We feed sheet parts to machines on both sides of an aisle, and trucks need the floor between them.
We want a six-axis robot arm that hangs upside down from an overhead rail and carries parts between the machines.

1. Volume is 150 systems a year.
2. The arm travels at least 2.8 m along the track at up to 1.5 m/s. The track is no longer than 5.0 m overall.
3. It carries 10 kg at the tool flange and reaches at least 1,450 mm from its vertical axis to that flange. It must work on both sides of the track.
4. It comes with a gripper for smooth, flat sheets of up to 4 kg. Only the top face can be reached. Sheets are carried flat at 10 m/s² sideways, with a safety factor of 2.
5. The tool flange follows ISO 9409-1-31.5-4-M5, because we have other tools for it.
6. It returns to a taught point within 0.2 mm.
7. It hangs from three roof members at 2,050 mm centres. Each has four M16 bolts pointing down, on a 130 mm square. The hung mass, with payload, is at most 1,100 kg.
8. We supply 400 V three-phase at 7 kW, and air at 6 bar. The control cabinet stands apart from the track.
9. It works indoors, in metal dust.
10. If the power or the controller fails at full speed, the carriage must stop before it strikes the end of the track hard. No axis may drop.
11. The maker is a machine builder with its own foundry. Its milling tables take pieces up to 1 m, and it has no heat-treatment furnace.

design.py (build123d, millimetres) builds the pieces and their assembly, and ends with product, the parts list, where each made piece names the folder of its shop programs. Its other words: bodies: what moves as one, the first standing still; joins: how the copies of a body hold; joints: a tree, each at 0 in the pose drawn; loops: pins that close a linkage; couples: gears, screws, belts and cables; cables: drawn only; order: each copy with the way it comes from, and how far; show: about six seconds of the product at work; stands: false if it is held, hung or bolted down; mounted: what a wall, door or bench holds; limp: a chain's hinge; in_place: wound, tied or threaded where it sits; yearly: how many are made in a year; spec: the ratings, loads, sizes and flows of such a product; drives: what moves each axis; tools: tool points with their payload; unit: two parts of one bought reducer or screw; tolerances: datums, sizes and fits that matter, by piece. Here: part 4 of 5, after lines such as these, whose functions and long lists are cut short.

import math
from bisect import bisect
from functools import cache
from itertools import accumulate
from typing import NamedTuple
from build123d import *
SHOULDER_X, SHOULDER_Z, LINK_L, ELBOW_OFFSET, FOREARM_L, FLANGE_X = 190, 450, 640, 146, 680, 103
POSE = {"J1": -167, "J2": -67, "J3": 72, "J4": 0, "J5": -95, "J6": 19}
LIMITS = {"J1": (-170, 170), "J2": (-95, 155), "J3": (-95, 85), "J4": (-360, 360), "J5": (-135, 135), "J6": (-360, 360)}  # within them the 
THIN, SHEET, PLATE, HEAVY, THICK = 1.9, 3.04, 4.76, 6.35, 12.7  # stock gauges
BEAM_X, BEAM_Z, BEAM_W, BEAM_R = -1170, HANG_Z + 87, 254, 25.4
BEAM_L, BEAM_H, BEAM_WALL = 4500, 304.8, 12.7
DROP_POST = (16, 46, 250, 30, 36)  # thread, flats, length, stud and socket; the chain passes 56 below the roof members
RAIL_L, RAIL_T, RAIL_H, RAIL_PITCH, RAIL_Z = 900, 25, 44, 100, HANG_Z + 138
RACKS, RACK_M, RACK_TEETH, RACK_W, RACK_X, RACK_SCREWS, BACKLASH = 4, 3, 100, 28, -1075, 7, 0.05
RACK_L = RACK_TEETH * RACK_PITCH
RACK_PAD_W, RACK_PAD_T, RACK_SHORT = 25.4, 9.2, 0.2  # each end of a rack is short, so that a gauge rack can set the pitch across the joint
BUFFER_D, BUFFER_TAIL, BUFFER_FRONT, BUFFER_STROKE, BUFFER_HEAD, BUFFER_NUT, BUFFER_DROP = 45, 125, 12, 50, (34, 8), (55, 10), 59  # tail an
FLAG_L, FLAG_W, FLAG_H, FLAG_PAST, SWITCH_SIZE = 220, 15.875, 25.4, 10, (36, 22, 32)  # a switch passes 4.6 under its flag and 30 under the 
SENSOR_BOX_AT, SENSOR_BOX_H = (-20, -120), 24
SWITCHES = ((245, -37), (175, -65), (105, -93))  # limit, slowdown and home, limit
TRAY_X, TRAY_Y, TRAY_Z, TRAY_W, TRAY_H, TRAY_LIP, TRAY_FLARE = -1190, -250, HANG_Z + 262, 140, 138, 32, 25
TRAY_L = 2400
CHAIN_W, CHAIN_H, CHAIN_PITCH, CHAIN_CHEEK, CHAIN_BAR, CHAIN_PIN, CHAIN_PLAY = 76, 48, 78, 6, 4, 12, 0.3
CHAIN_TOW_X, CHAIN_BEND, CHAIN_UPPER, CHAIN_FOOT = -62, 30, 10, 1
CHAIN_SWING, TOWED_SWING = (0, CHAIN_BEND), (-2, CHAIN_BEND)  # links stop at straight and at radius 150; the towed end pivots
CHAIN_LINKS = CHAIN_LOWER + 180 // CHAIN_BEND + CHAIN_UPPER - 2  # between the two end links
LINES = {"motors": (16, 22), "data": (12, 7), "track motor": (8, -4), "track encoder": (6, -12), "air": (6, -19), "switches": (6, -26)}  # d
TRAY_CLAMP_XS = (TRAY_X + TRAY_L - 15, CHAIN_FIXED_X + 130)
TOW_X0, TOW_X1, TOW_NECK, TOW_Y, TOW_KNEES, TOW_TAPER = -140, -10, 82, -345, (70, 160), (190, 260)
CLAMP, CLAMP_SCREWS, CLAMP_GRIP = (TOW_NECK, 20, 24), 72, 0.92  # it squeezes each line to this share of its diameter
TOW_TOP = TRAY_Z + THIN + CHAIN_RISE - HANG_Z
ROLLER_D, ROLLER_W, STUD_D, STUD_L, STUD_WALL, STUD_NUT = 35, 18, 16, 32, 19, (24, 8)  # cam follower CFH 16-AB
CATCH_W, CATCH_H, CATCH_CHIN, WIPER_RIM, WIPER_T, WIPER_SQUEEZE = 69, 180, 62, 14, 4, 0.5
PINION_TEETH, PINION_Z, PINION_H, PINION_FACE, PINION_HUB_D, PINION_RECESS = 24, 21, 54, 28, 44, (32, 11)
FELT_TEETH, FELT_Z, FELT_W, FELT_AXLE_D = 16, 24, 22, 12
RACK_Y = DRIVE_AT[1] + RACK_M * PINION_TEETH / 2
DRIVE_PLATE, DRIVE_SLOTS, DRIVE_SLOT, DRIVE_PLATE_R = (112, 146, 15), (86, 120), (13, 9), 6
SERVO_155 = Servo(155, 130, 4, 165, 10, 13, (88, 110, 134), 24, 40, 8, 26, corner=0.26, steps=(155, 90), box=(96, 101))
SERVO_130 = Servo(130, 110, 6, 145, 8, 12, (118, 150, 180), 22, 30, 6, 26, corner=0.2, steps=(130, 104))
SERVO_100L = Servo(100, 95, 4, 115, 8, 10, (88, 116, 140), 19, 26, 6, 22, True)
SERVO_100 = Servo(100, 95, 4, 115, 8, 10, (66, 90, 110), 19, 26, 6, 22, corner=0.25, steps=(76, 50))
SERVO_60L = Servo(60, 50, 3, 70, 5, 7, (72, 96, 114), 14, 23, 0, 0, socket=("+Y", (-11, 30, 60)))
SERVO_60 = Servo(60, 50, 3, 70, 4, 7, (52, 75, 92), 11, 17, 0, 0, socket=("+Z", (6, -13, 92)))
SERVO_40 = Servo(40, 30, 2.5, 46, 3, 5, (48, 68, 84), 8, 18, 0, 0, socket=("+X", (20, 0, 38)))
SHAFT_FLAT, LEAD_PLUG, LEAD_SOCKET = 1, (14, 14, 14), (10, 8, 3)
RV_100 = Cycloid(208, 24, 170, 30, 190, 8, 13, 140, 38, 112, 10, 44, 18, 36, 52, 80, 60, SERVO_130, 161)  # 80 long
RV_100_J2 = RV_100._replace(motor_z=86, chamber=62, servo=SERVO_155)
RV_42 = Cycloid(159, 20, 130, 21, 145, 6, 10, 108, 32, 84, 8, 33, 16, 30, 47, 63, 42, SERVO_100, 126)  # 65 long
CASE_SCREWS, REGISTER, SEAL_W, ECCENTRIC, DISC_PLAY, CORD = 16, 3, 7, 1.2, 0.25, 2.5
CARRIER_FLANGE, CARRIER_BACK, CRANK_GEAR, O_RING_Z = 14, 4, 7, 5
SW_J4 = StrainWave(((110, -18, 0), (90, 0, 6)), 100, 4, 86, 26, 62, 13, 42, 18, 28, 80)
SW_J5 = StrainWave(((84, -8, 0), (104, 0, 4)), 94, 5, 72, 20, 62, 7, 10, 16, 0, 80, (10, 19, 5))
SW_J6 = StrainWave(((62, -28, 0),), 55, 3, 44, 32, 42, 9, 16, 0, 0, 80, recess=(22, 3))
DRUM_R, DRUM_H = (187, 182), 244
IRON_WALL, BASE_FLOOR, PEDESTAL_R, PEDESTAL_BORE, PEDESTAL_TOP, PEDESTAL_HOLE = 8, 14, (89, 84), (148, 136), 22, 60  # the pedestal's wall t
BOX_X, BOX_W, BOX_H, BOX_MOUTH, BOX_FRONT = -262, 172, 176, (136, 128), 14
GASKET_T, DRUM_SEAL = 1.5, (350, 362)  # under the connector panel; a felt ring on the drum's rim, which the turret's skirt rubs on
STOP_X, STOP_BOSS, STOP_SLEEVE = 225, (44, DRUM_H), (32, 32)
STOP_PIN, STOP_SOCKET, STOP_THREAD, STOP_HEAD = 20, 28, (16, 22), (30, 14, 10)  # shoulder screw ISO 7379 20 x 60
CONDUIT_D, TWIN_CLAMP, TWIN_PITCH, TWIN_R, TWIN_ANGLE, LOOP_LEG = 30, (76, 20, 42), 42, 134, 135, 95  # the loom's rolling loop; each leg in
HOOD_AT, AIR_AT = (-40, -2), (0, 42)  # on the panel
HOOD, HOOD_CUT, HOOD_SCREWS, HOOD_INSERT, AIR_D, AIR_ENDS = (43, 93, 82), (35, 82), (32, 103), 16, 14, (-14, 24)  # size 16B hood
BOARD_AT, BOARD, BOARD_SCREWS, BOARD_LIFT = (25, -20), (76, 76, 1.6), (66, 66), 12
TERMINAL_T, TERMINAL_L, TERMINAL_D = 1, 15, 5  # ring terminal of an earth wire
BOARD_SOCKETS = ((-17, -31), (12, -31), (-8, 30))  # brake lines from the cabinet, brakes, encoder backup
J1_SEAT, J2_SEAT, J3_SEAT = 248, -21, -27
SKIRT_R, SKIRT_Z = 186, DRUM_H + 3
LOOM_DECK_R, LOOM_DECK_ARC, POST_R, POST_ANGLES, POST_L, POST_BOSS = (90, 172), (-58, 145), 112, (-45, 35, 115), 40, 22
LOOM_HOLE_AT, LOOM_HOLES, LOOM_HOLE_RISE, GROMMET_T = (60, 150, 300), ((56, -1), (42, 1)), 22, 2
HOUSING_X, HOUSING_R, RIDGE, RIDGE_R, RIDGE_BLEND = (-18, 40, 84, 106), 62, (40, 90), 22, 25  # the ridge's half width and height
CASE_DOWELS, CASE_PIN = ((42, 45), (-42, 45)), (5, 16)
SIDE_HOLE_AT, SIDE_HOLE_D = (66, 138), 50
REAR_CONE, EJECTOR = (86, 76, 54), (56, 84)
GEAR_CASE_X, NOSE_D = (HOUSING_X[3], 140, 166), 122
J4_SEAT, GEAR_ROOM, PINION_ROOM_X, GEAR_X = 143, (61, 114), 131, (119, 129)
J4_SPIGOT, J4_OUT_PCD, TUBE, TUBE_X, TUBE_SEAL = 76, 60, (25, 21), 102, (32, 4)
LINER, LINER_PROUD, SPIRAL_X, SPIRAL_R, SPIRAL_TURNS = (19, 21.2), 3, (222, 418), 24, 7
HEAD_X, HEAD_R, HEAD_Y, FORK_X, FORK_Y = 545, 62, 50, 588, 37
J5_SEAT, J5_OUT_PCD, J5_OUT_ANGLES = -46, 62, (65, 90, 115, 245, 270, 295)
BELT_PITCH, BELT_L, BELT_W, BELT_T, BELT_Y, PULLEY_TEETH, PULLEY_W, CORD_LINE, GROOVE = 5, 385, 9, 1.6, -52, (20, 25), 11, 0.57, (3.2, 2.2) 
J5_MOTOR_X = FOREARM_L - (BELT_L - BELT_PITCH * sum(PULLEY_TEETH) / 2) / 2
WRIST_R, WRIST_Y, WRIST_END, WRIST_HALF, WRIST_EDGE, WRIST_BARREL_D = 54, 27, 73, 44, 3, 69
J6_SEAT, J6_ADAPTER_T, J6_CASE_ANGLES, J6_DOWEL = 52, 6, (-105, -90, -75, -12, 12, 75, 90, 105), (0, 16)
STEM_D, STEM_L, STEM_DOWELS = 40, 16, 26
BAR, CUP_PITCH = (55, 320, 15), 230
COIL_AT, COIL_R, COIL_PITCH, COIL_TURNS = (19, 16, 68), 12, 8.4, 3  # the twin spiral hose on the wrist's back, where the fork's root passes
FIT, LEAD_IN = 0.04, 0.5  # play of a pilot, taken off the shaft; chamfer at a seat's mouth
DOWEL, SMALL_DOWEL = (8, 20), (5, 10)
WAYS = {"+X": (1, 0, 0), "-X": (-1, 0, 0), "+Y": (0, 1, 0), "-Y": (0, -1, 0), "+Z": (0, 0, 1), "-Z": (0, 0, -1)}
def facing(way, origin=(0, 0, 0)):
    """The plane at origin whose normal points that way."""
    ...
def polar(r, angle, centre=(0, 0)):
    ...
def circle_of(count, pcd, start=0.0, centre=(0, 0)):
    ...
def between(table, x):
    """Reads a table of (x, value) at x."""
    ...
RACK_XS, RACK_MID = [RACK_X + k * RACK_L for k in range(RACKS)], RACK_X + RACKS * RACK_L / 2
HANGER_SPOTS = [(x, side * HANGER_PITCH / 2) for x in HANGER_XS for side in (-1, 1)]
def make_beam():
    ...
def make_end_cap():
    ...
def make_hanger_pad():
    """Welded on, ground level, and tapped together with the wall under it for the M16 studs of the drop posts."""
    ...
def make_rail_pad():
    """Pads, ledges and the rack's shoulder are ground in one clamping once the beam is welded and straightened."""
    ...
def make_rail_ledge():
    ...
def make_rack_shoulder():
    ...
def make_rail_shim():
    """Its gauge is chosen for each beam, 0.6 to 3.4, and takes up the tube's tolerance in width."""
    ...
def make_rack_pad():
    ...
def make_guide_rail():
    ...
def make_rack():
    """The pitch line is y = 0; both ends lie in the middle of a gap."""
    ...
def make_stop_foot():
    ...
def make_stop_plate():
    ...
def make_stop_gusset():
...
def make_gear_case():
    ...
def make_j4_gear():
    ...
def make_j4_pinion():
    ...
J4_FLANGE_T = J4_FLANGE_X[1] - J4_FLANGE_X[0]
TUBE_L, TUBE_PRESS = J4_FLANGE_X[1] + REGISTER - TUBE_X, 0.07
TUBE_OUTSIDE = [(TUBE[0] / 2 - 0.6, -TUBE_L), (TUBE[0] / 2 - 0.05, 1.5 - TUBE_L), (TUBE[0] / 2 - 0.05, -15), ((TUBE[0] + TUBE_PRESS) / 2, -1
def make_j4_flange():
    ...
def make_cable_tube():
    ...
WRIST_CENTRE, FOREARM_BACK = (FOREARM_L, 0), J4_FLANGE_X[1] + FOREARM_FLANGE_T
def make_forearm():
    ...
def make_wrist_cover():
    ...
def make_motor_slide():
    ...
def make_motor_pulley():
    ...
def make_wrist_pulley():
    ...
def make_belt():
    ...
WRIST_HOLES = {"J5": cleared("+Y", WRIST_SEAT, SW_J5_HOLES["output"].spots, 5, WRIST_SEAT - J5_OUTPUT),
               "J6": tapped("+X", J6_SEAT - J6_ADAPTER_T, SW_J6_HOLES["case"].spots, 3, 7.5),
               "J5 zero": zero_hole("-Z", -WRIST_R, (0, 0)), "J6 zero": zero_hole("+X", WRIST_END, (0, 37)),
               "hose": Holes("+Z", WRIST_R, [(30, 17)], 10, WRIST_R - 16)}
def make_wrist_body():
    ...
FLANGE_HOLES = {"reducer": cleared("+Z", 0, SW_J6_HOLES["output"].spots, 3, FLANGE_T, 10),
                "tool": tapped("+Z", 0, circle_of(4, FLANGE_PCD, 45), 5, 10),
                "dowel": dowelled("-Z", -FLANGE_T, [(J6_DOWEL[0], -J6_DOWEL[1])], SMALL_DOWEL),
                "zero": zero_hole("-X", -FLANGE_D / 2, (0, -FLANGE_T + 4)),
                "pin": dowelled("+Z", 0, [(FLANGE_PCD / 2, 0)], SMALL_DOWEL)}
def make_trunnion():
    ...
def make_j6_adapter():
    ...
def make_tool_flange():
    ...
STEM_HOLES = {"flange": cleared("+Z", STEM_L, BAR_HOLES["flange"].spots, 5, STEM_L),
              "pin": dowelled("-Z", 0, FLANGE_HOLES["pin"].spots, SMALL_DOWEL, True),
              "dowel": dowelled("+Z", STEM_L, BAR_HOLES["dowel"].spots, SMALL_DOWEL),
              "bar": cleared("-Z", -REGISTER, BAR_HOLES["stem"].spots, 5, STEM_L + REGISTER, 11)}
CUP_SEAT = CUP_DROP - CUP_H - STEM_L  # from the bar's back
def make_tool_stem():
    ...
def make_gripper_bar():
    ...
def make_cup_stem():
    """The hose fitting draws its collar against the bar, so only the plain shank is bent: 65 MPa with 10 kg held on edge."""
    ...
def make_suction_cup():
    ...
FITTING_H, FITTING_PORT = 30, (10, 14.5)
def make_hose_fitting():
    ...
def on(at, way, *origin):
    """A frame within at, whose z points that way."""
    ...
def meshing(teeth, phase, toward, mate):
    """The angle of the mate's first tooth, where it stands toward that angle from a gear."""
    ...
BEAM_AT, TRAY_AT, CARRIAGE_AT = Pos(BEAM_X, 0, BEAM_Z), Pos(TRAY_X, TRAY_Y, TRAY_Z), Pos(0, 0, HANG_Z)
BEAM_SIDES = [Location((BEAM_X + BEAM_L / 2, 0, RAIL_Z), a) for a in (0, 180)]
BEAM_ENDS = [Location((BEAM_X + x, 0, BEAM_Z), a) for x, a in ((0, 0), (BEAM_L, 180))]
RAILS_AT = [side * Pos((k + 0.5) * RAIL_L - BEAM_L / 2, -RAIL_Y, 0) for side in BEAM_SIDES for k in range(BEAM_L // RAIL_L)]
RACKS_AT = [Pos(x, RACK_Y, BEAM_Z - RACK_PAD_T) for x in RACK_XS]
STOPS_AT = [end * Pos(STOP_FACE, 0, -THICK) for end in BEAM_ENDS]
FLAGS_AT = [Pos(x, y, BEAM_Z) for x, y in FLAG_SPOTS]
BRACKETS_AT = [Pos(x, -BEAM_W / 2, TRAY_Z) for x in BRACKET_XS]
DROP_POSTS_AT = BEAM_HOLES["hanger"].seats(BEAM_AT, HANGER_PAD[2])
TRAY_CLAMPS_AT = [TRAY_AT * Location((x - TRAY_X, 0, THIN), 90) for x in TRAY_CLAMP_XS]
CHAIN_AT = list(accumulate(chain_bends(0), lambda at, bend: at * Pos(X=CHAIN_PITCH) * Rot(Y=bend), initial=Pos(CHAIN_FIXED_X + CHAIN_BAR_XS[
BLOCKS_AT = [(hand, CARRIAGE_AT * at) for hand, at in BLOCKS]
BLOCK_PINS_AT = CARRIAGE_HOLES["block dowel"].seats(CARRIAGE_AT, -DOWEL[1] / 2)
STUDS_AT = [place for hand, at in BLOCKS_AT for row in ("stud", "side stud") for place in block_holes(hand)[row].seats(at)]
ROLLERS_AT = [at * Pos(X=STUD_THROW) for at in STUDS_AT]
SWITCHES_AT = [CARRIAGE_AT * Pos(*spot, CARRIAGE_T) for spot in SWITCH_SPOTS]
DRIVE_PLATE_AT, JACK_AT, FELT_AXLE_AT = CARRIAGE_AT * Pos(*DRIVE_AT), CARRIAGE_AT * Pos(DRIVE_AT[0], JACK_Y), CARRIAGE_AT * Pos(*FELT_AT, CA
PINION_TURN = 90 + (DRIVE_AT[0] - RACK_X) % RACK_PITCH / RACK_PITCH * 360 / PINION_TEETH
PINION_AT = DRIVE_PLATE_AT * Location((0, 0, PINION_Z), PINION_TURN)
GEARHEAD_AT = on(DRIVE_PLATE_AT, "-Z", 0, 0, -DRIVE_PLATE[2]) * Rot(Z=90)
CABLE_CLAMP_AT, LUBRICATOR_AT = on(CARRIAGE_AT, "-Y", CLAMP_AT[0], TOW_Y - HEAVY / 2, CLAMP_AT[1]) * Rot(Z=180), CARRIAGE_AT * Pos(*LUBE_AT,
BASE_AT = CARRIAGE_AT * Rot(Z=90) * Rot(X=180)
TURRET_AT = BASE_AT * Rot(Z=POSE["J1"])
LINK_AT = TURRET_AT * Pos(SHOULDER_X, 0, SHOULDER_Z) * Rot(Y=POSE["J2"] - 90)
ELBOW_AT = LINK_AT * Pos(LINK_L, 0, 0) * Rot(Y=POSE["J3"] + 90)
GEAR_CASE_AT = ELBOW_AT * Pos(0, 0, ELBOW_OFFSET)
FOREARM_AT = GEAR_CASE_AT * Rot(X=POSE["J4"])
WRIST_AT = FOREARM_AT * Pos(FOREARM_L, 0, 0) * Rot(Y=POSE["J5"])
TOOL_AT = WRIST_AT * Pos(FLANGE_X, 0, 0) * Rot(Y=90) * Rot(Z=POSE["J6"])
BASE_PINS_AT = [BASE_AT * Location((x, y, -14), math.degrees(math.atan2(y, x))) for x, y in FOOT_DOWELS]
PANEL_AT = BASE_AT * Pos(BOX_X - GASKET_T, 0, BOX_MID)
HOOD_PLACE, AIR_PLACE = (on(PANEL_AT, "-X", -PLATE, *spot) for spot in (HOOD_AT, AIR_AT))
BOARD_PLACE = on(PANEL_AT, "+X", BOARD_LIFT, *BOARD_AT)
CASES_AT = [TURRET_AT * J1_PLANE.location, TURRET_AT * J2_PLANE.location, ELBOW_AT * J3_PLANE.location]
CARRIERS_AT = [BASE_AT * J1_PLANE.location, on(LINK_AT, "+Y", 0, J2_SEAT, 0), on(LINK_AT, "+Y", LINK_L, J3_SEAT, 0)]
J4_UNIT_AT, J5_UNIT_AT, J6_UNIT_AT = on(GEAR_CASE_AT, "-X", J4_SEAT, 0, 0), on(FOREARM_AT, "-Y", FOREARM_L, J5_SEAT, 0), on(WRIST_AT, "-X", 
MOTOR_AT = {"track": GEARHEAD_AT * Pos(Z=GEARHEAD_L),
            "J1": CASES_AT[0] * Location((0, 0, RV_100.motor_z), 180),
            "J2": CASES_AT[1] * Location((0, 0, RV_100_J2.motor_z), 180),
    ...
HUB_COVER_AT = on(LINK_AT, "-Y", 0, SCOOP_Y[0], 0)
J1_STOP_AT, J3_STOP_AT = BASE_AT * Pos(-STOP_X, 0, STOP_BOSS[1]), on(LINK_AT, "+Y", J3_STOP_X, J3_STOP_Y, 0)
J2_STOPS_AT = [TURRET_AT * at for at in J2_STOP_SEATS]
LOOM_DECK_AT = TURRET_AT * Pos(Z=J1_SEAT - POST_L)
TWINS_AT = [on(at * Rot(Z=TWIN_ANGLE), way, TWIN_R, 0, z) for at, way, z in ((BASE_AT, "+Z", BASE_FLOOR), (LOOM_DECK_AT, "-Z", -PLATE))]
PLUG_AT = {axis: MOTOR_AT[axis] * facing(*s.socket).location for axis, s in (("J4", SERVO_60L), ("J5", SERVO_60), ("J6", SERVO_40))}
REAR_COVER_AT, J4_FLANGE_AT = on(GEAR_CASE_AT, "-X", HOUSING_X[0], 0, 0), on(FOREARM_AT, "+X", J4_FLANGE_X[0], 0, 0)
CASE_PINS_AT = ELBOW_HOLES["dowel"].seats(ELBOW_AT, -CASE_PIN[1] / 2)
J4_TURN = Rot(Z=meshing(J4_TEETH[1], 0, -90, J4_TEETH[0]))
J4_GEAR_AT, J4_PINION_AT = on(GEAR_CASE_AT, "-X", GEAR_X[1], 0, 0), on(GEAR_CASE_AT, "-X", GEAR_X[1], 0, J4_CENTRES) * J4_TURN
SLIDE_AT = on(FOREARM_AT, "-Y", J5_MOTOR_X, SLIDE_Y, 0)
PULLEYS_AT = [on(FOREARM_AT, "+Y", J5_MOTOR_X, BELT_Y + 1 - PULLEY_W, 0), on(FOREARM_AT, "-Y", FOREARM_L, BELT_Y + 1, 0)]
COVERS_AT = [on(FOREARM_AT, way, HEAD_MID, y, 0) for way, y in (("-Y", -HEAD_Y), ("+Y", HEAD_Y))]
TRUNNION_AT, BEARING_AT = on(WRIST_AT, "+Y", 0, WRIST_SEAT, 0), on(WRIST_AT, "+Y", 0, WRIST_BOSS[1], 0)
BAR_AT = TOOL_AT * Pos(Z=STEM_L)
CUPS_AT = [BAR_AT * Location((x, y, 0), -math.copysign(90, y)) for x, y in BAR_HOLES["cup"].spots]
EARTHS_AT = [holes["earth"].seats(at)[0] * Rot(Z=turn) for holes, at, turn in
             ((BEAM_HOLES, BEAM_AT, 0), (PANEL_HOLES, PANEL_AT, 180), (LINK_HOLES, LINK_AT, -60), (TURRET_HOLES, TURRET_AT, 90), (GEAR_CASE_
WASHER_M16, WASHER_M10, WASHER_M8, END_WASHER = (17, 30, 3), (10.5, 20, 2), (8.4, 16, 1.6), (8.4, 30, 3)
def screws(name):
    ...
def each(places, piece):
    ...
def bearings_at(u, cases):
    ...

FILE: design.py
def output_seals(u, cases):
    return each([on(at, "-Z", 0, 0, CARRIER_FLANGE - 1 - u.out) for at in cases], lip_seal(u.carrier - FIT, u.carrier + 14, SEAL_W))


def discs_at(u, carriers):
    return [at * Pos(x, 0, z + DISC_PLAY) for at in carriers for x, z in zip((ECCENTRIC, -ECCENTRIC), disc_room(u))]


def cranks_at(u, carriers):
    return [at * Pos(*spot) for at in carriers for spot in circle_of(3, 2 * u.crank_r)]


# ================================================================ cables and hoses
CHAIN_BODIES = ["beam", *(f"chain {k}" for k in range(1, CHAIN_LINKS + 1)), "carriage"]
SHEATH, GREY_SHEATH, AIR_HOSE, CLEAR_HOSE, SLEEVE, DARK_SLEEVE = "black rubber", "#9c9e9c rubber", "#3c4446 rubber", "#d8dcdc plastic", "#66767f fabric", "#2b333a fabric"
EARTH_WIRE = "#9db52a plastic"


def along(body, at, *spots):
    return [(body, (at * Pos(spot)).position) for spot in spots]


def ways_of(path):
    """The ways into and out of each corner."""
    ways = [(b - a).normalized() for (_, a), (_, b) in zip(path, path[1:])]
    return list(zip([ways[0], *ways], [*ways, ways[-1]]))


def beside(path, *offset):
    """A strand that keeps its place in a bundle round all corners."""
    offset, strand = Vector(*offset), []
    for (body, spot), (a, b) in zip(path, ways_of(path)):
        offset -= a * (offset.dot(a + b) / a.dot(a + b))
        strand.append((body, spot + offset))
    return strand


def cable(d, finish, path, lane=None):
    """Each corner is rounded as widely as its legs allow. With a lane, it first runs through the energy chain."""
    ways = ways_of(path)
    slopes = [math.tan(math.radians(a.get_angle(b)) / 2) for a, b in ways]
    room = [(b[1] - a[1]).length / max(p + q, 0.01) for a, b, p, q in zip(path, path[1:], slopes, slopes[1:])]
    points = [] if lane is None else [("beam", Vector(x, TRAY_Y + lane, TRAY_Z + THIN + CLAMP_GRIP * d / 2), Vector(-1, 0, 0)) for x in (TRAY_X + TRAY_L, TRAY_CLAMP_XS[1] - CLAMP[1])]
    if lane is not None:
        points += [(body, (at * Pos(CHAIN_PITCH / 2, lane)).position, at.x_axis.direction) for body, at in zip(CHAIN_BODIES, CHAIN_AT)]
    points.append((*path[0], ways[0][0]))
    for k in range(1, len(path) - 1):
        (body, spot), (a, b), reach = path[k], ways[k], 0.98 * min(room[k - 1], room[k], 250) * slopes[k]
        points += [(path[k - 1][0], spot - a * reach, a), (body, spot + b * reach, b)] if reach > 1 else [(body, spot, b)]
    points.append((*path[-1], ways[-1][1]))
    return {"d": d, "finish": finish, "through": [[body, [round(v, 2) for v in spot], [round(v, 4) for v in way]] for body, spot, way in points]}


def to_plug(body, axis, s, k, lead=40):
    """The last leg into a servo's power plug (0) or encoder plug (1)."""
    mouth = Vector(plug_mouth(s, plug_levels(s)[k]))
    return along(body, MOTOR_AT[axis], mouth + Vector(WAYS["+X" if s.straight else "-Y"]) * lead, mouth)

def towed(line, finish, spots, end):
    """From the tray's end through the chain, and down the tow bracket under its clamp."""
    d, lane = LINES[line]
    x, y, z, face = CLAMP_AT[0] - lane, TRAY_Y + lane, TOW_TOP + CHAIN_FOOT + CHAIN_H / 2, TOW_Y - (HEAVY + CLAMP_GRIP * d) / 2
    down = [(CHAIN_TOW_X + CHAIN_H, y, z), (55 + lane, y, z), (55 + lane, face, z), (x, face, z - 100), (x, face, CLAMP_AT[1] + CLAMP[1]), (x, face, CLAMP_AT[1] - CLAMP[1]), (x, face, spots[0])]
    return cable(d, finish, along("carriage", CARRIAGE_AT, *down, *spots[1:]) + end, lane)


def to_gland(k, lead):
    return along("carriage", HOOD_PLACE, Vector(HOOD_GLANDS[k]) + (0, 0, lead), HOOD_GLANDS[k])


def rolling_loop(r):
    """The slack for J1: from the clamp on the base's floor round the pedestal, over in a U, and back to the clamp on the loom deck. The U rolls at half J1's speed, so the length never changes."""
    low, high = BASE_FLOOR + TWIN_CLAMP[2] / 2, J1_SEAT - POST_L - PLATE - TWIN_CLAMP[2] / 2
    bend, radius = TWIN_ANGLE - LOOP_LEG + POSE["J1"] / 2, (high - low) / 2 / math.cos(math.pi / 8)
    clamped = lambda z: [Vector(r, side * TWIN_CLAMP[1] / 2, z).rotate(Axis.Z, TWIN_ANGLE) for side in (1, -1)]
    leg = [(*polar(r + 2, TWIN_ANGLE + (bend - TWIN_ANGLE) * k / 8), low) for k in range(1, 8)]
    over = [(*polar(r + 2, bend - math.degrees(out / r)), (low + high) / 2 + up) for out, up in circle_of(8, 2 * radius, -67.5)[:4]]
    return along("carriage", BASE_AT, *clamped(low), *leg, *over[:2]) + along("turret", BASE_AT, *over[2:]) + along("turret", TURRET_AT, *clamped(high)[::-1])


def at_side_hole(y):
    return SIDE_HOLE_AT[0], y, SIDE_HOLE_AT[1]


def from_insert(z, *spots):
    return along("carriage", BASE_AT, (BOX_X - GASKET_T - PLATE + HOOD_INSERT, HOOD_AT[0], z), (-195, HOOD_AT[0], z), *spots)


CONDUITS = [rolling_loop(TWIN_R + side * TWIN_PITCH / 2) for side in (-1, 1)]
SHOULDER_LOOP = along("turret", TURRET_AT, (48, -128, 215), (50, -128, 298), (72, -188, 306), (160, -188, 340), (264, -180, 358), (272, -160, 447)) + along("upper arm", LINK_AT, (25, -120, -10))
ELBOW_LOOP = along("upper arm", LINK_AT, (632, -112, 0)) + along("elbow", ELBOW_AT, (-22, -162, 30), (-88, -154, 84), (-45, -138, 136), at_side_hole(-108))
BASE_LOOM = from_insert(72, (-138, -20, 35), (-112, 48, 35)) + CONDUITS[0] + along("turret", TURRET_AT, (-135, 25, 182), (-90, -120, 190))
LOOM = BASE_LOOM + SHOULDER_LOOP + along("upper arm", LINK_AT, (360, -128, 0), (560, -114, 0)) + ELBOW_LOOP + along("elbow", ELBOW_AT, at_side_hole(-6))
LOOM_STRANDS = [LOOM] + [beside(LOOM, x, 0, z) for x, z in circle_of(6, 17)]
TURRET_LOOM = from_insert(112, (-158, 10, 100), (-146, 73, 35)) + CONDUITS[1] + along("turret", TURRET_AT, (-150, 69, 182), (-146, 66, 244), (-62, 138, 240), (56, 122, 232), (58, 124, 300), (62, 212, 300))
TURRET_STRANDS = [beside(TURRET_LOOM, x, 0, z) for x, z in ((-5.5, 0), (0, 7), (5.5, 0), (0, -7))]
J3_BRANCH = along("elbow", ELBOW_AT, (62, -104, 136), (118, -66, 92), (142, -8, 46), (92, 54, -4), (62, 60, -135), (0, 84, -135))
IN_TUBE = circle_of(4, 11, 45)


def to_head(k, z):
    """From the J4 tube in a spiral, which winds and unwinds by one turn in seven as J4 turns, then past the J5 motor and under the far cover."""
    count = 4 * SPIRAL_TURNS
    spiral = [(between([(0, SPIRAL_X[0]), (count, SPIRAL_X[1])], n), *polar(SPIRAL_R * math.sqrt(1 + (0 < n < count)), 45 + 90 * (k + n))) for n in range(count + 1)]
    return (along("elbow", GEAR_CASE_AT, (FOREARM_BACK - 5, *IN_TUBE[k]), (FOREARM_BACK + 4, *IN_TUBE[k]), *spiral[:count // 2])
            + along("forearm", FOREARM_AT, *spiral[count // 2:], (J5_MOTOR_X - 85, 0, z), (J5_MOTOR_X - 41, 5, z), (J5_MOTOR_X - 30, HEAD_Y + 7, z)))


def to_wrist(k, z, *inside):
    """On under the far cover, and in through the trunnion."""
    return to_head(k, z) + along("forearm", FOREARM_AT, (FOREARM_L + inside[0], HEAD_Y + 7, z)) + along("wrist", WRIST_AT, *inside[1:])


def vacuum_hose(k, side, flute):
    """Out of the wrist body into a spiral, which pulls out as J6 winds the hose round the nose; then down beside the nose and along the back of the bar."""
    hole, start = WRIST_HOLES["hose"].spots[0][0], COIL_AT[1] + side * COIL_PITCH / 4
    quarters = [polar(COIL_R * math.sqrt(2), 45 + 90 * n, COIL_AT[::2]) for n in range(4 * COIL_TURNS - 1)]
    coil = [(x, start - COIL_PITCH * n / 4, z) for n, (x, z) in enumerate(quarters)]
    lead = [(0, flute, flute), (hole - 8, flute, flute), (hole + 2, flute, flute)]
    to_nose = [(WRIST_END + 6, 3 * side - 4, WRIST_HALF + 8), (FLANGE_X - 9, 24 * side, 20)]
    path = along("elbow", GEAR_CASE_AT, (HOUSING_X[0] - REAR_CONE[2], *IN_TUBE[k])) + to_wrist(k, -3 * side, -16, *lead, *coil, *to_nose)
    on_bar = [(0, side * y, STEM_L - 3) for y in (40, 62)]
    return cable(4, CLEAR_HOSE, path + along("tool", TOOL_AT, *on_bar, *[(0, side * y, STEM_L - FITTING_PORT[1]) for y in (88, CUP_PITCH / 2 - FITTING_PORT[0])]))


def to_earth(body, k, lead):
    return along(body, EARTHS_AT[k], (TERMINAL_L + lead, 0, TERMINAL_D / 2), (TERMINAL_L, 0, TERMINAL_D / 2))


def board_lead(d, x, y, z):
    """From a socket on the battery board to the connector's insert."""
    return cable(d, SHEATH, along("carriage", BOARD_PLACE, (x, y, BOARD[2]), (x, y, 42)) + along("carriage", HOOD_PLACE, (-10, z, -57), (-10, z, -HOOD_INSERT)))


CABLES = [
    towed("motors", GREY_SHEATH, [200], to_gland(0, 170)),
    towed("data", GREY_SHEATH, [190], to_gland(1, 140)),  # arm encoders, brakes, ejector
    towed("air", AIR_HOSE, [180, (-26, -505, -95)], along("carriage", AIR_PLACE, (0, 0, 90), (0, 0, AIR_ENDS[1]))),
    towed("track motor", SHEATH, [290, (-62, -378, 130), (-158, -312, -30), (-296, -225, -185)], to_plug("carriage", "track", SERVO_100L, 0)),
    towed("track encoder", SHEATH, [290, (-50, -378, 130), (-152, -312, -34), (-302, -222, -195)], to_plug("carriage", "track", SERVO_100L, 1)),
    towed("switches", SHEATH, [290, (-40, -378, 130), (-163, -345, 46), (-163, -200, 46), (-163, SENSOR_BOX_AT[1], 42)], along("carriage", SWITCHES_AT[3], (-SWITCH_SIZE[0] / 2, 0, 17))),
    *[cable(4, SHEATH, along("carriage", SWITCHES_AT[3], (x, SWITCH_SIZE[1] / 2, 17), (x, y - SENSOR_BOX_AT[1], 17)) + along("carriage", at, (-SWITCH_SIZE[0] / 2, 0, 17))) for x, (_, y), at in zip((-11, 0, 11), SWITCHES, SWITCHES_AT)],
    cable(4, CLEAR_HOSE, along("carriage", LUBRICATOR_AT, (0, 0, -47), (0, 0, -74), (33, 17, -74), (37, 110, -74)) + along("carriage", FELT_AXLE_AT, (0, -65, 15), (0, -8.5, 15))),  # grease
    *[board_lead(d, x, y, z) for d, (x, y), z in zip((5, 5, 4), BOARD_SOCKETS, (30, 0, -30))],
    cable(10, SHEATH, TURRET_STRANDS[0] + along("turret", TURRET_AT, (20, 180, 372)) + to_plug("turret", "J1", SERVO_130, 0, 60)),
    cable(6, SHEATH, TURRET_STRANDS[1] + along("turret", TURRET_AT, (26, 184, 380), (-66, 96, 420)) + to_plug("turret", "J1", SERVO_130, 1, 22)),
    cable(10, SHEATH, TURRET_STRANDS[2] + along("turret", TURRET_AT, (88, 208, 362)) + to_plug("turret", "J2", SERVO_155, 0, 36)),
    cable(6, SHEATH, TURRET_STRANDS[3] + to_plug("turret", "J2", SERVO_155, 1, 22)),
    cable(9, SHEATH, LOOM_STRANDS[0][:-2] + beside(J3_BRANCH, 0, 0, 4) + to_plug("elbow", "J3", SERVO_100, 0, 85)),
    cable(6, SHEATH, LOOM_STRANDS[1][:-2] + beside(J3_BRANCH, 0, 0, -6) + to_plug("elbow", "J3", SERVO_100, 1, 85)),
    cable(7, SHEATH, LOOM_STRANDS[2][:-1] + along("elbow", PLUG_AT["J4"], (0, 0, LEAD_PLUG[2] + 22), (0, 0, LEAD_PLUG[2]))),  # J4
    cable(7, SHEATH, LOOM_STRANDS[3][:-1] + along("elbow", GEAR_CASE_AT, (66, *IN_TUBE[1]), (TUBE_X, *IN_TUBE[1])) + to_head(1, 13) + along("forearm", PLUG_AT["J5"], (-LEAD_PLUG[0] / 2, 0, 10))),  # J5
    cable(6, SHEATH, LOOM_STRANDS[4][:-1] + along("elbow", GEAR_CASE_AT, (66, *IN_TUBE[2]), (TUBE_X, *IN_TUBE[2])) + to_wrist(2, -12, 6) + along("wrist", PLUG_AT["J6"], (0, 0, LEAD_PLUG[2]))),  # J6
    cable(4, SHEATH, LOOM_STRANDS[5][:-1] + along("elbow", GEAR_CASE_AT, (56, 0, -9), (HOUSING_X[0] - REAR_CONE[2], 0, -9))),  # ejector's valves and switch
    cable(6, AIR_HOSE, along("carriage", AIR_PLACE, (0, 0, AIR_ENDS[0]), (0, 0, -110)) + LOOM_STRANDS[6][2:-1] + along("elbow", GEAR_CASE_AT, (56, -6, -4), (HOUSING_X[0] - REAR_CONE[2], -6, -4))),
    *[cable(3.5, EARTH_WIRE, to_earth("beam", k, 85)) for k in (0, 5)],  # six earth wires
    cable(3.5, EARTH_WIRE, along("carriage", PANEL_AT, (HOOD_INSERT - PLATE, HOOD_AT[0], 34), (45, HOOD_AT[0], 34), (45, 21, 32)) + to_earth("carriage", 1, 14)),
    cable(3.5, EARTH_WIRE, beside(LOOM, 0, 0, 13)[:-len(ELBOW_LOOP) - 1] + along("upper arm", LINK_AT, (LINK_L, -110, 0)) + to_earth("upper arm", 2, 27)),
    cable(3.5, EARTH_WIRE, beside(TURRET_LOOM, -8, 0, 9) + along("turret", TURRET_AT, (12, 176, 364), (-77, 70, 352)) + to_earth("turret", 3, 20)),
    cable(3.5, EARTH_WIRE, beside(LOOM, 0, 0, -13)[:-1] + along("elbow", GEAR_CASE_AT, (64, -38, -18), (76, -29, -40)) + to_earth("elbow", 4, 14)),
    vacuum_hose(0, -1, 15.4), vacuum_hose(3, 1, 17.4),
    cable(44, SLEEVE, along("turret", TURRET_AT, (62, -164, 303)) + SHOULDER_LOOP[2:] + along("upper arm", LINK_AT, (120, -122, -7))),  # cloth sleeves over the loom
    cable(42, DARK_SLEEVE, along("upper arm", LINK_AT, (638, -122, 0)) + ELBOW_LOOP[1:] + along("elbow", ELBOW_AT, at_side_hole(-64))),
    cable(30, SLEEVE, J3_BRANCH),
    *[cable(CONDUIT_D, DARK_SLEEVE, conduit) for conduit in CONDUITS],
]


if __name__ == "__main__":
    assembly = Compound(children=[
        BEAM_AT * make_beam(),  # Beam-1
        *each([on(end, "-X", 0, 0, BEAM_H / 2) for end in BEAM_ENDS], make_end_cap()),  # End cap
        *each([BEAM_AT * Pos(*spot, BEAM_H) for spot in HANGER_SPOTS], make_hanger_pad()),  # Hanger pad
        *each(DROP_POSTS_AT, standoff(*DROP_POST)),  # Drop post
        *each([side * Pos(Y=-BEAM_W / 2) for side in BEAM_SIDES], make_rail_pad()),  # Rail pad
        *each([on(side, "-Y", 0, -BEAM_W / 2, -RAIL_H / 2) for side in BEAM_SIDES], make_rail_ledge()),  # Rail ledge
        *each([at * Pos(Y=THIN) for at in RAILS_AT], make_rail_shim()),  # Rail shim
        *each(RAILS_AT, make_guide_rail()),  # Guide rail
        Pos(RACK_MID, RACK_Y, BEAM_Z) * make_rack_pad(),  # Rack pad-1
        on(RACKS_AT[0], "-Z", RACKS * RACK_L / 2, RACK_W - RACK_M, RACK_PAD_T) * make_rack_shoulder(),  # Rack shoulder-1
        *each(RACKS_AT, make_rack()),  # Rack
        *each(BEAM_ENDS, make_stop_foot()),  # Stop foot
        *each(STOPS_AT, make_stop_plate()),  # Stop plate
        *each([at * Pos(X=-THICK) for at in STOPS_AT], make_stop_gusset()),  # Stop gusset
        *each([on(at, "+X", 0, 0, -BUFFER_DROP) for at in STOPS_AT], make_buffer()),  # Buffer
        *each([on(at, "+X", x, 0, -BUFFER_DROP) * Rot(Z=30) for at in STOPS_AT for x in (0, -THICK - BUFFER_NUT[1])], nut(BUFFER_D, *BUFFER_NUT)),  # Buffer nut
        *each(FLAGS_AT[:2], make_switch_flag()),  # Switch flag
        *each(FLAGS_AT[2:], make_slowdown_flag()),  # Slowdown flag
        *each(BRACKETS_AT, make_tray_bracket()),  # Tray bracket
        TRAY_AT * make_chain_tray(),  # Chain tray-1
        TRAY_AT * make_tray_side(),  # Tray side-1
        *each(TRAY_HOLES["bracket"].seats(TRAY_AT) + TRAY_HOLES["side"].seats(TRAY_AT), nut(6, 10, 5.2)),  # Tray nut
        *each(TRAY_HOLES["chain"].seats(TRAY_AT), nut(6, 10, 5.2)),  # Chain anchor nut
        *each([CABLE_CLAMP_AT, *TRAY_CLAMPS_AT], make_cable_clamp()),  # Cable clamp
        on(EARTHS_AT[5], "-Z", 0, 0, -THIN) * nut(4, 7, 3.2),  # Tray earth nut-1
        *each(TRAY_HOLES["clamp"].seats(TRAY_AT), nut(4, 7, 3.2)),  # Tray clamp nut
        CHAIN_AT[0] * chain_link(1),  # Chain fixed end-1
        *each(CHAIN_AT[1:-1], chain_link(-1, 1)),  # Chain link
        CHAIN_AT[-1] * chain_link(-1, swing=TOWED_SWING),  # Chain towed end-1

        CARRIAGE_AT * make_carriage_plate(),  # Carriage plate-1
        *each(BLOCK_PINS_AT[::2], dowel(*DOWEL)),  # Block dowel
        *each(BLOCK_PINS_AT[1::2], diamond_pin(*DOWEL)),  # Block diamond pin
        *each([at for hand, at in BLOCKS_AT if hand > 0], make_roller_block_right()),  # Roller block right
        *each([at for hand, at in BLOCKS_AT if hand < 0], make_roller_block_left()),  # Roller block left
        *each(ROLLERS_AT, make_cam_follower_stud()),  # Cam follower stud
        *each(ROLLERS_AT, make_cam_follower_roller()),  # Cam follower roller
        *each([at * Location((0, 0, -STUD_WALL - STUD_NUT[1]), 30) for at in STUDS_AT], nut(STUD_D, *STUD_NUT)),  # Cam follower nut
        *each([at * Pos(X=PLATE * (hand - 1) / 2) for hand, at in BLOCKS_AT], make_catch_plate()),  # Catch plate
        *each([at * Pos(X=hand * PLATE + WIPER_T * (hand - 1) / 2) for hand, at in BLOCKS_AT], make_rail_wiper()),  # Rail wiper
        *each([at * Pos(X=hand * (PLATE + WIPER_T) + THIN * (hand - 1) / 2) for hand, at in BLOCKS_AT], make_wiper_retainer()),  # Wiper retainer
        *each(SWITCHES_AT[:3], footed_box(SWITCH_SIZE[2])),  # Proximity switch
        SWITCHES_AT[3] * footed_box(SENSOR_BOX_H),  # Sensor box-1
        CARRIAGE_AT * make_tow_bracket(),  # Tow bracket-1
        CARRIAGE_AT * make_lubricator_bracket(),  # Lubricator bracket-1
        LUBRICATOR_AT * make_lubricator(),  # Lubricator-1
        LUBRICATOR_AT * Pos(Z=-SHEET) * make_grease_distributor(),  # Grease distributor-1
        FELT_AXLE_AT * make_felt_pinion_axle(),  # Felt pinion axle-1
        FELT_AXLE_AT * Rot(Z=meshing(PINION_TEETH, PINION_TURN, 0, FELT_TEETH)) * make_felt_pinion(),  # Felt pinion-1
        DRIVE_PLATE_AT * make_drive_plate(),  # Drive plate-1
        *each(CARRIAGE_HOLES["drive"].seats(CARRIAGE_AT, DRIVE_PLATE[2])[:4], ring(*WASHER_M8)),  # Drive plate washer
        JACK_AT * make_jack_bar(),  # Jack bar-1
        GEARHEAD_AT * make_gearhead_case(),  # Gearhead case-1
        on(PINION_AT, "-Z", 0, 0, -PINION_Z - DRIVE_PLATE[2]) * make_gearhead_carrier(),  # Gearhead carrier-1
        GEARHEAD_AT * make_gearhead_sun(),  # Gearhead sun-1
        PINION_AT * make_track_pinion(),  # Track pinion-1
        PINION_AT * Pos(Z=PINION_H - PINION_RECESS[1]) * ring(*END_WASHER),  # Pinion washer-1
        MOTOR_AT["track"] * servo_stator(SERVO_100L),  # Track servo stator-1
        MOTOR_AT["track"] * servo_rotor(SERVO_100L),  # Track servo rotor-1
        MOTOR_AT["track"] * servo_brake(SERVO_100L),  # Track servo brake-1
        MOTOR_AT["track"] * servo_encoder(SERVO_100L),  # Track servo encoder-1

        BASE_AT * make_base(),  # Base-1
        BASE_PINS_AT[0] * dowel(12, 24),  # Base dowel-1
        BASE_PINS_AT[1] * Pos(Z=-1) * diamond_pin(12, 30),  # Base diamond pin-1
        *each(BASE_HOLES["foot"].seats(BASE_AT), ring(*WASHER_M16)),  # Base washer
        J1_STOP_AT * ring(STOP_PIN, *STOP_SLEEVE),  # J1 stop buffer-1
        J1_STOP_AT * make_stop_screw(),  # J1 stop screw-1
        *each(TWINS_AT, make_conduit_clamp()),  # Conduit clamp
        *each(BASE_HOLES["carrier dowel"].seats(BASE_AT, -DOWEL[1] / 2) + LINK_HOLES["dowel"].seats(LINK_AT, -DOWEL[1] / 2), diamond_pin(*DOWEL)),  # Carrier dowel
        BASE_AT * Pos(Z=DRUM_H) * ring(*DRUM_SEAL, SKIRT_Z - DRUM_H),  # J1 felt ring-1
        PANEL_AT * make_panel_gasket(),  # Panel gasket-1
        PANEL_AT * make_connector_panel(),  # Connector panel-1
        HOOD_PLACE * make_motor_connector(),  # Motor connector-1
        AIR_PLACE * make_air_bulkhead(),  # Air bulkhead union-1
        AIR_PLACE * Pos(Z=-PLATE - 4) * nut(AIR_D, 17, 4),  # Air bulkhead nut-1
        *each(PANEL_HOLES["board"].seats(PANEL_AT), standoff(3, 5.5, BOARD_LIFT, 4, 8)),  # Board standoff
        BOARD_PLACE * make_battery_board(),  # Battery board-1
        *each(EARTHS_AT, make_earth_terminal()),  # Earth terminal

        TURRET_AT * make_turret(),  # Turret-1
        *each(J2_STOPS_AT, make_j2_stop_buffer()),  # J2 stop buffer
        *each(TURRET_HOLES["post"].seats(TURRET_AT), standoff(6, 10, POST_L, 10, 14)),  # Deck post
        LOOM_DECK_AT * make_loom_deck(),  # Loom deck-1
        TURRET_AT * grommet(turret_skin(), LOOM_HOLES[0][0], loom_hole(-1), -14),  # Loom grommet-1
        TURRET_AT * grommet(turret_skin(), LOOM_HOLES[1][0], loom_hole(1), -10),  # Lead grommet-1
        *each(CASES_AT[:2], cycloid_case(RV_100)),  # Reducer 100 case
        *each(bearings_at(RV_100, CASES_AT[:2]), cycloid_bearing(RV_100)),  # Reducer 100 main bearing
        *output_seals(RV_100, CASES_AT[:2]),  # Reducer 100 output seal
        *each(CARRIERS_AT[:2], cycloid_carrier(RV_100)),  # Reducer 100 carrier
        *each(discs_at(RV_100, CARRIERS_AT[:2]), cycloid_disc(RV_100)),  # Reducer 100 cycloid disc
        *each(cranks_at(RV_100, CARRIERS_AT[:2]), cycloid_crank(RV_100)),  # Reducer 100 eccentric shaft
        MOTOR_AT["J1"] * Pos(Z=-RV_100.motor_z) * cycloid_input_gear(RV_100),  # J1 input gear-1
        MOTOR_AT["J2"] * Pos(Z=-RV_100_J2.motor_z) * cycloid_input_gear(RV_100_J2),  # J2 input gear-1

        MOTOR_AT["J1"] * servo_stator(SERVO_130),  # J1 servo stator-1
        MOTOR_AT["J1"] * servo_rotor(SERVO_130),  # J1 servo rotor-1
        MOTOR_AT["J1"] * servo_brake(SERVO_130),  # J1 servo brake-1
        MOTOR_AT["J1"] * servo_encoder(SERVO_130),  # J1 servo encoder-1
        MOTOR_AT["J2"] * servo_stator(SERVO_155),  # J2 servo stator-1
        MOTOR_AT["J2"] * servo_rotor(SERVO_155),  # J2 servo rotor-1
        MOTOR_AT["J2"] * servo_brake(SERVO_155),  # J2 servo brake-1
        MOTOR_AT["J2"] * servo_encoder(SERVO_155),  # J2 servo encoder-1
        *each([at * Pos(Z=O_RING_Z) for at in CASES_AT[:2]], o_ring(RV_100)),  # Large O-ring
        *each([at * Pos(Z=seal_floor(u)) for at, u in zip(CASES_AT, (RV_100, RV_100_J2))], lip_seal(RV_100.hub, RV_100.seal, SEAL_W)),  # Large input seal

        LINK_AT * make_upper_arm(),  # Upper arm-1
        HUB_COVER_AT * make_hub_cover(),  # Hub cover-1
        *each(LINK_HOLES["J2"].seats(LINK_AT), ring(*WASHER_M10)),  # J2 carrier washer
        *each(LINK_HOLES["J3"].seats(LINK_AT), ring(*WASHER_M8)),  # J3 carrier washer
        J3_STOP_AT * ring(STOP_PIN, *STOP_SLEEVE),  # J3 stop buffer-1
        J3_STOP_AT * make_stop_screw(),  # J3 stop screw-1

        ELBOW_AT * make_elbow_housing(),  # Elbow housing-1
        ELBOW_AT * grommet(elbow_skin(), SIDE_HOLE_D, facing("-Y", (SIDE_HOLE_AT[0], 0, SIDE_HOLE_AT[1])), 48),  # Elbow grommet-1
        CASES_AT[2] * cycloid_case(RV_42),  # Reducer 42 case-1
        *each(bearings_at(RV_42, CASES_AT[2:]), cycloid_bearing(RV_42)),  # Reducer 42 main bearing
        *output_seals(RV_42, CASES_AT[2:]),  # Reducer 42 output seal
        CARRIERS_AT[2] * cycloid_carrier(RV_42),  # Reducer 42 carrier-1
        *each(discs_at(RV_42, CARRIERS_AT[2:]), cycloid_disc(RV_42)),  # Reducer 42 cycloid disc
        *each(cranks_at(RV_42, CARRIERS_AT[2:]), cycloid_crank(RV_42)),  # Reducer 42 eccentric shaft
        MOTOR_AT["J3"] * Pos(Z=-RV_42.motor_z) * cycloid_input_gear(RV_42),  # J3 input gear-1
        MOTOR_AT["J3"] * servo_stator(SERVO_100),  # J3 servo stator-1
        MOTOR_AT["J3"] * servo_rotor(SERVO_100),  # J3 servo rotor-1
        MOTOR_AT["J3"] * servo_brake(SERVO_100),  # J3 servo brake-1
        MOTOR_AT["J3"] * servo_encoder(SERVO_100),  # J3 servo encoder-1
        CASES_AT[2] * Pos(Z=O_RING_Z) * o_ring(RV_42),  # Small O-ring-1
        CASES_AT[2] * Pos(Z=seal_floor(RV_42)) * lip_seal(RV_42.hub, RV_42.seal, SEAL_W),  # Small input seal-1
        REAR_COVER_AT * make_rear_cover(),  # Rear cover-1
        REAR_COVER_AT * Pos(Z=REAR_CONE[2]) * make_vacuum_ejector(),  # Vacuum ejector-1

        GEAR_CASE_AT * make_gear_case(),  # Gear case-1
        CASE_PINS_AT[0] * dowel(*CASE_PIN),  # Gear case dowel-1
        CASE_PINS_AT[1] * diamond_pin(*CASE_PIN),  # Gear case diamond pin-1
        MOTOR_AT["J4"] * servo_stator(SERVO_60L),  # J4 servo stator-1
        MOTOR_AT["J4"] * J4_TURN * servo_rotor(SERVO_60L),  # J4 servo rotor-1
        MOTOR_AT["J4"] * servo_brake(SERVO_60L),  # J4 servo brake-1
        MOTOR_AT["J4"] * servo_encoder(SERVO_60L),  # J4 servo encoder-1
        PLUG_AT["J4"] * make_servo_plug(),  # J4 servo plug-1
        J4_PINION_AT * make_j4_pinion(),  # J4 pinion-1
        J4_GEAR_AT * make_j4_gear(),  # J4 gear-1
        J4_UNIT_AT * strain_case(SW_J4, SW_J4_HOLES),  # J4 circular spline-1
        on(FOREARM_AT, "-X", J4_SEAT, 0, 0) * strain_flexspline(SW_J4, SW_J4_HOLES),  # J4 flexspline-1
        J4_UNIT_AT * strain_generator(SW_J4, SW_J4_HOLES),  # J4 wave generator-1
        J4_FLANGE_AT * make_j4_flange(),  # J4 flange-1
        J4_FLANGE_AT * Pos(Z=J4_FLANGE_T + REGISTER) * make_cable_tube(),  # Cable tube-1
        on(FOREARM_AT, "+X", TUBE_X - LINER_PROUD, 0, 0) * ring(*LINER, TUBE_L + TUBE_OUTSIDE[-1][1] + 2 * LINER_PROUD),  # Tube liner-1
        on(GEAR_CASE_AT, "-X", GEAR_CASE_X[0] + TUBE_SEAL[1], 0, 0) * lip_seal(TUBE[0] - 0.1, *TUBE_SEAL),  # Tube seal-1

        FOREARM_AT * make_forearm(),  # Forearm-1
        *each(COVERS_AT, make_wrist_cover()),  # Wrist cover
        SLIDE_AT * make_motor_slide(),  # Motor slide-1
        MOTOR_AT["J5"] * servo_stator(SERVO_60),  # J5 servo stator-1
        MOTOR_AT["J5"] * servo_rotor(SERVO_60),  # J5 servo rotor-1
        MOTOR_AT["J5"] * servo_brake(SERVO_60),  # J5 servo brake-1
        MOTOR_AT["J5"] * servo_encoder(SERVO_60),  # J5 servo encoder-1
        PLUG_AT["J5"] * make_servo_plug(),  # J5 servo plug-1
        PULLEYS_AT[0] * make_motor_pulley(),  # Motor pulley-1
        PULLEYS_AT[1] * make_wrist_pulley(),  # Wrist pulley-1
        on(FOREARM_AT, "-Y", FOREARM_L, BELT_Y, 0) * make_belt(),  # Belt-1
        J5_UNIT_AT * strain_case(SW_J5, SW_J5_HOLES),  # J5 circular spline-1
        on(WRIST_AT, "-Y", 0, J5_SEAT, 0) * strain_flexspline(SW_J5, SW_J5_HOLES),  # J5 flexspline-1
        J5_UNIT_AT * strain_generator(SW_J5, SW_J5_HOLES),  # J5 wave generator-1
        *each([J5_UNIT_AT * Pos(Z=z) for z in (strain_levels(SW_J5)[2], shaft_foot(SW_J5))], ring(*SW_J5.bearing)),  # J5 input bearing
        BEARING_AT * bearing_ring(True),  # Wrist bearing outer ring-1
        BEARING_AT * bearing_ring(False),  # Wrist bearing inner ring-1

        WRIST_AT * make_wrist_body(),  # Wrist body-1
        TRUNNION_AT * make_trunnion(),  # Trunnion-1
        J6_UNIT_AT * make_j6_adapter(),  # J6 adapter-1
        MOTOR_AT["J6"] * servo_stator(SERVO_40),  # J6 servo stator-1
        MOTOR_AT["J6"] * servo_rotor(SERVO_40),  # J6 servo rotor-1
        MOTOR_AT["J6"] * servo_brake(SERVO_40),  # J6 servo brake-1
        MOTOR_AT["J6"] * servo_encoder(SERVO_40),  # J6 servo encoder-1
        PLUG_AT["J6"] * make_servo_plug(),  # J6 servo plug-1
        J6_UNIT_AT * strain_case(SW_J6, SW_J6_HOLES),  # J6 circular spline-1
        on(TOOL_AT, "-Z", 0, 0, J6_SEAT - FLANGE_X) * strain_flexspline(SW_J6, SW_J6_HOLES),  # J6 flexspline-1
        J6_UNIT_AT * strain_generator(SW_J6, SW_J6_HOLES),  # J6 wave generator-1

        TOOL_AT * make_tool_flange(),  # Tool flange-1
        *each(FLANGE_HOLES["dowel"].seats(TOOL_AT, -SMALL_DOWEL[1] / 2), dowel(*SMALL_DOWEL)),  # Tool flange dowel
        *each(FLANGE_HOLES["pin"].seats(TOOL_AT, -SMALL_DOWEL[1] / 2), dowel(*SMALL_DOWEL)),  # Tool dowel
        TOOL_AT * make_tool_stem(),  # Tool stem-1
        *each(STEM_HOLES["dowel"].seats(TOOL_AT, -SMALL_DOWEL[1] / 2), dowel(*SMALL_DOWEL)),  # Gripper bar dowel
        BAR_AT * make_gripper_bar(),  # Gripper bar-1
        *each(CUPS_AT, make_cup_stem()),  # Cup stem
        *each([at * Pos(Z=CUP_SEAT) for at in CUPS_AT], make_suction_cup()),  # Suction cup
        *each([at * Rot(X=180) for at in CUPS_AT], make_hose_fitting()),  # Hose fitting

        *screws("Rail screw"),  # Rail screw
        *screws("Rack screw"),  # Rack screw
        *screws("Stop screw"),  # Stop screw
        *screws("Flag screw"),  # Flag screw
        *screws("Bracket screw"),  # Bracket screw
        *screws("Tray screw"),  # Tray screw
        *screws("Tray clamp screw"),  # Tray clamp screw
        *screws("Beam earth screw"),  # Beam earth screw
        *screws("Tray earth screw"),  # Tray earth screw
        *screws("Chain anchor screw"),  # Chain anchor screw
        *screws("Chain tow screw"),  # Chain tow screw
        *screws("Block screw"),  # Block screw
        *screws("Catch plate screw"),  # Catch plate screw
        *screws("Wiper screw"),  # Wiper screw
        *screws("Switch screw"),  # Switch screw
        *screws("Tow bracket screw"),  # Tow bracket screw
        *screws("Lubricator bracket screw"),  # Lubricator bracket screw
        *screws("Cable clamp screw"),  # Cable clamp screw
        *screws("Drive plate screw"),  # Drive plate screw
        *screws("Jack bar screw"),  # Jack bar screw
        *screws("Jack screw"),  # Jack screw
        *screws("Gearhead screw"),  # Gearhead screw
        *screws("Track motor screw"),  # Track motor screw
        *screws("Pinion screw"),  # Pinion screw
        *screws("Base bolt"),  # Base bolt
        *screws("Base clamp screw"),  # Base clamp screw
        *screws("Panel screw"),  # Panel screw
        *screws("Connector screw"),  # Connector screw
        *screws("Panel earth screw"),  # Panel earth screw
        *screws("Board screw"),  # Board screw
        *screws("J1 carrier screw"),  # J1 carrier screw
        *screws("J1 case screw"),  # J1 case screw
        *screws("Loom deck screw"),  # Loom deck screw
        *screws("Deck clamp screw"),  # Deck clamp screw
        *screws("J1 motor screw"),  # J1 motor screw
        *screws("J1 input gear screw"),  # J1 input gear screw
        *screws("J2 case screw"),  # J2 case screw
        *screws("J2 motor screw"),  # J2 motor screw
        *screws("J2 input gear screw"),  # J2 input gear screw
        *screws("Turret grease plug"),  # Turret grease plug
        *screws("Turret earth screw"),  # Turret earth screw
        *screws("J2 carrier screw"),  # J2 carrier screw
        *screws("Hub cover screw"),  # Hub cover screw
        *screws("J3 carrier screw"),  # J3 carrier screw
        *screws("Arm earth screw"),  # Arm earth screw
        *screws("J3 case screw"),  # J3 case screw
        *screws("J3 motor screw"),  # J3 motor screw
        *screws("J3 input gear screw"),  # J3 input gear screw
        *screws("Elbow grease plug"),  # Elbow grease plug
        *screws("Rear cover screw"),  # Rear cover screw
        *screws("Ejector screw"),  # Ejector screw
        *screws("Gear case screw"),  # Gear case screw
        *screws("Elbow earth screw"),  # Elbow earth screw
        *screws("J4 case screw"),  # J4 case screw
        *screws("J4 motor screw"),  # J4 motor screw
        *screws("J4 gear screw"),  # J4 gear screw
        *screws("J4 pinion set screw"),  # J4 pinion set screw
        *screws("J4 flange screw"),  # J4 flange screw
        *screws("Forearm screw"),  # Forearm screw
        *screws("J5 case screw"),  # J5 case screw
        *screws("J5 motor screw"),  # J5 motor screw
        *screws("Slide screw"),  # Slide screw
        *screws("Wrist cover screw"),  # Wrist cover screw
        *screws("Motor pulley set screw"),  # Motor pulley set screw
        *screws("Wrist pulley set screw"),  # Wrist pulley set screw
        *screws("Trunnion screw"),  # Trunnion screw
        *screws("J6 motor screw"),  # J6 motor screw
        *screws("J6 case screw"),  # J6 case screw
        *screws("Tool flange screw"),  # Tool flange screw
        *screws("Tool stem screw"),  # Tool stem screw
        *screws("Gripper bar screw"),  # Gripper bar screw
    ])


# ================================================================ the product
ORANGE, GREY, WHITE, BLACK = "#f28500 paint", "#cfd0cc paint", "#e4e5e2 paint", "#0c0c0e paint"
S235, S355, C45, GEAR_STEEL, IRON, A356, AL6061 = "mild steel S235", "structural steel S355", "steel C45", "case-hardening steel 16MnCr5", "ductile iron", "aluminium A356", "aluminium 6061-T6"
MADE = {
    "Beam": (S355, GREY), "End cap": (S235, GREY), "Rail pad": (S235, GREY), "Guide rail": (C45, "steel"), "Rack": (C45, "blackened steel"),
    "Stop foot": (S355, GREY), "Stop plate": (S355, GREY), "Stop gusset": (S355, GREY), "Switch flag": (S235, GREY), "Tray bracket": (S235, GREY),
    "Chain tray": ("steel DC01", GREY), "Tray side": ("steel DC01", GREY),
    "Carriage plate": (S355, WHITE), "Roller block right": (C45, WHITE), "Roller block left": (C45, WHITE),
    "Catch plate": (S355, WHITE), "Rail wiper": ("felt", "black felt"), "Wiper retainer": ("steel DC01", BLACK), "Tow bracket": (S235, GREY), "Lubricator bracket": (S235, WHITE),
    "Drive plate": (S355, WHITE), "Jack bar": (S355, WHITE), "Track pinion": (GEAR_STEEL, "blackened steel"), "Base": (IRON, BLACK),
    "Connector panel": ("steel DC01", BLACK), "Battery board": ("FR4", "green plastic"), "Turret": (IRON, ORANGE), "Upper arm": (A356, ORANGE),
    "Hub cover": ("aluminium 5052-H32", ORANGE), "Elbow housing": (A356, ORANGE), "Rear cover": (AL6061, ORANGE), "Gear case": (AL6061, ORANGE),
    "J4 pinion": (GEAR_STEEL, "steel"), "J4 gear": (GEAR_STEEL, "steel"), "J4 flange": (AL6061, ORANGE), "Cable tube": (C45, "blackened steel"),
    "Forearm": (A356, ORANGE), "Wrist cover": (AL6061, ORANGE), "Motor slide": (S235, "zinc steel"), "Motor pulley": (AL6061, "aluminium"),
    "Wrist pulley": (AL6061, "aluminium"), "Wrist body": (A356, ORANGE), "Trunnion": (C45, "blackened steel"), "J6 adapter": (AL6061, "aluminium"),
    "Tool flange": (C45, ORANGE), "Tool stem": (AL6061, "aluminium"), "Gripper bar": (AL6061, "aluminium"),
    "Rack pad": (S235, GREY), "Rack shoulder": (S235, GREY), "Rail ledge": (S235, GREY), "Rail shim": ("steel DC01", "steel"), "Cable clamp": ("acetal (POM)", "grey plastic"), "Loom deck": (S235, "zinc steel"),
    "Hanger pad": (S355, GREY), "Slowdown flag": (S235, GREY),
}
PAINTED_SCREWS = ("J2 case screw", "J3 case screw", "Forearm screw", "Hub cover screw", "Wrist cover screw", "Turret grease plug", "Elbow grease plug")
J5_REDUCER = "flat strain wave reducer size 25, ratio 80, with crossed roller bearing and an input shaft in two ball bearings"


def bought(name, finish, material, grams, threads=(), **more):
    return {"bought": name, "finish": finish, "material": material, "grams": grams, **({"threads": list(threads)} if threads else {}), **more}


def thread(male, d, pitch, z0, z1, x=0):
    return {"male": male, "d": d, "pitch": pitch, "from": [x, 0, z0], "to": [x, 0, z1]}


def servo_pieces(prefix, name, s, grams):
    name += f", short shaft {s.shaft} x {s.shaft_l} to order"
    return {f"{prefix} stator": bought(name, BLACK, "steel", grams[0]),
            f"{prefix} rotor": bought(name, "steel", "steel", grams[1], shaft_end_hole(s).threads() if s.key else ()),
            f"{prefix} brake": bought(name, BLACK, "steel", grams[2]),
            f"{prefix} encoder": bought(name, BLACK, "aluminium", grams[3]),
            **({f"{prefix} plug": bought(name, "black plastic", "PBT-GF30 V0", 5)} if s.socket else {})}


def cycloid_pieces(prefix, name, u, grams, gears):
    parts = ("case", "main bearing", "carrier", "cycloid disc", "eccentric shaft")
    pieces = {f"{prefix} {part}": bought(name, ORANGE if part == "case" else "steel", "steel", g, carrier_holes(u).threads() if part == "carrier" else ()) for part, g in zip(parts, grams)}
    pieces[f"{prefix} output seal"] = bought(name, "brown rubber", "rubber FKM", 25)
    return pieces | {f"{axis} input gear": bought(name, "steel", "steel", g) for axis, g in gears.items()}


def strain_pieces(axis, name, holes, grams):
    finish = ORANGE if axis == "J6" else "steel"
    return {f"{axis} circular spline": bought(name, finish, "steel", grams[0]),
            f"{axis} flexspline": bought(name, finish, "steel", grams[1], holes["output"].threads()),
            f"{axis} wave generator": bought(name, "steel", "steel", grams[2], holes["input"].threads() if "input" in holes else ())}


def pinned(*rows, diamond=False):
    return [{"at": list(spot), "size": "H7", "position": 0.07 if diamond else 0.03} for row in rows for spot in row.points(row.depth / 2)]


def fitted(at, *rounds):
    """Bores and spigots (diameter, level, class) about a plane's normal."""
    return [{"at": list(at.from_local_coords((0, 0, z))), "d": d, "size": size, "ra": 1.6} for d, z, size in rounds]


def drive_fits(u, at):
    return fitted(at, (u.pilot, O_RING_Z, "H7"), (u.servo.pilot, u.motor_z - 2, "H7"), (u.seal, seal_floor(u) + 3, "H8"))


def many(name, count, first=1):
    return [f"{name}-{k}" for k in range(first, first + count)]


def casing(prefix):
    return [f"{prefix} {part}-1" for part in ("stator", "brake", "encoder")]


def case_side(prefix, k=1):
    return [f"{prefix} case-{k}", f"{prefix} output seal-{k}", *many(f"{prefix} main bearing", 2, 2 * k - 1)]


def carrier_side(prefix, k=1):
    return [f"{prefix} carrier-{k}", *many(f"{prefix} cycloid disc", 2, 2 * k - 1), *many(f"{prefix} eccentric shaft", 3, 3 * k - 2)]


def strain_unit(axis):
    return [f"{axis} {part}-1" for part in ("circular spline", "flexspline", "wave generator")]


def way_of(at, way="+Z"):
    return [round(v, 6) for v in (at * Pos(WAYS[way])).position - at.position]


def rail_under(roller):
    return f"Guide rail-{min(range(len(RAILS_AT)), key=lambda k: (RAILS_AT[k].position - roller.position).length) + 1}"


def hinge(name, parent, child, at, way="+Z"):
    limits = {"range": [end - POSE[name] for end in LIMITS[name]]} if name in LIMITS else {}
    return {"name": name, "type": "hinge", "on": parent, "moves": child, "at": list(at.position), "axis": way_of(at, way), **limits}
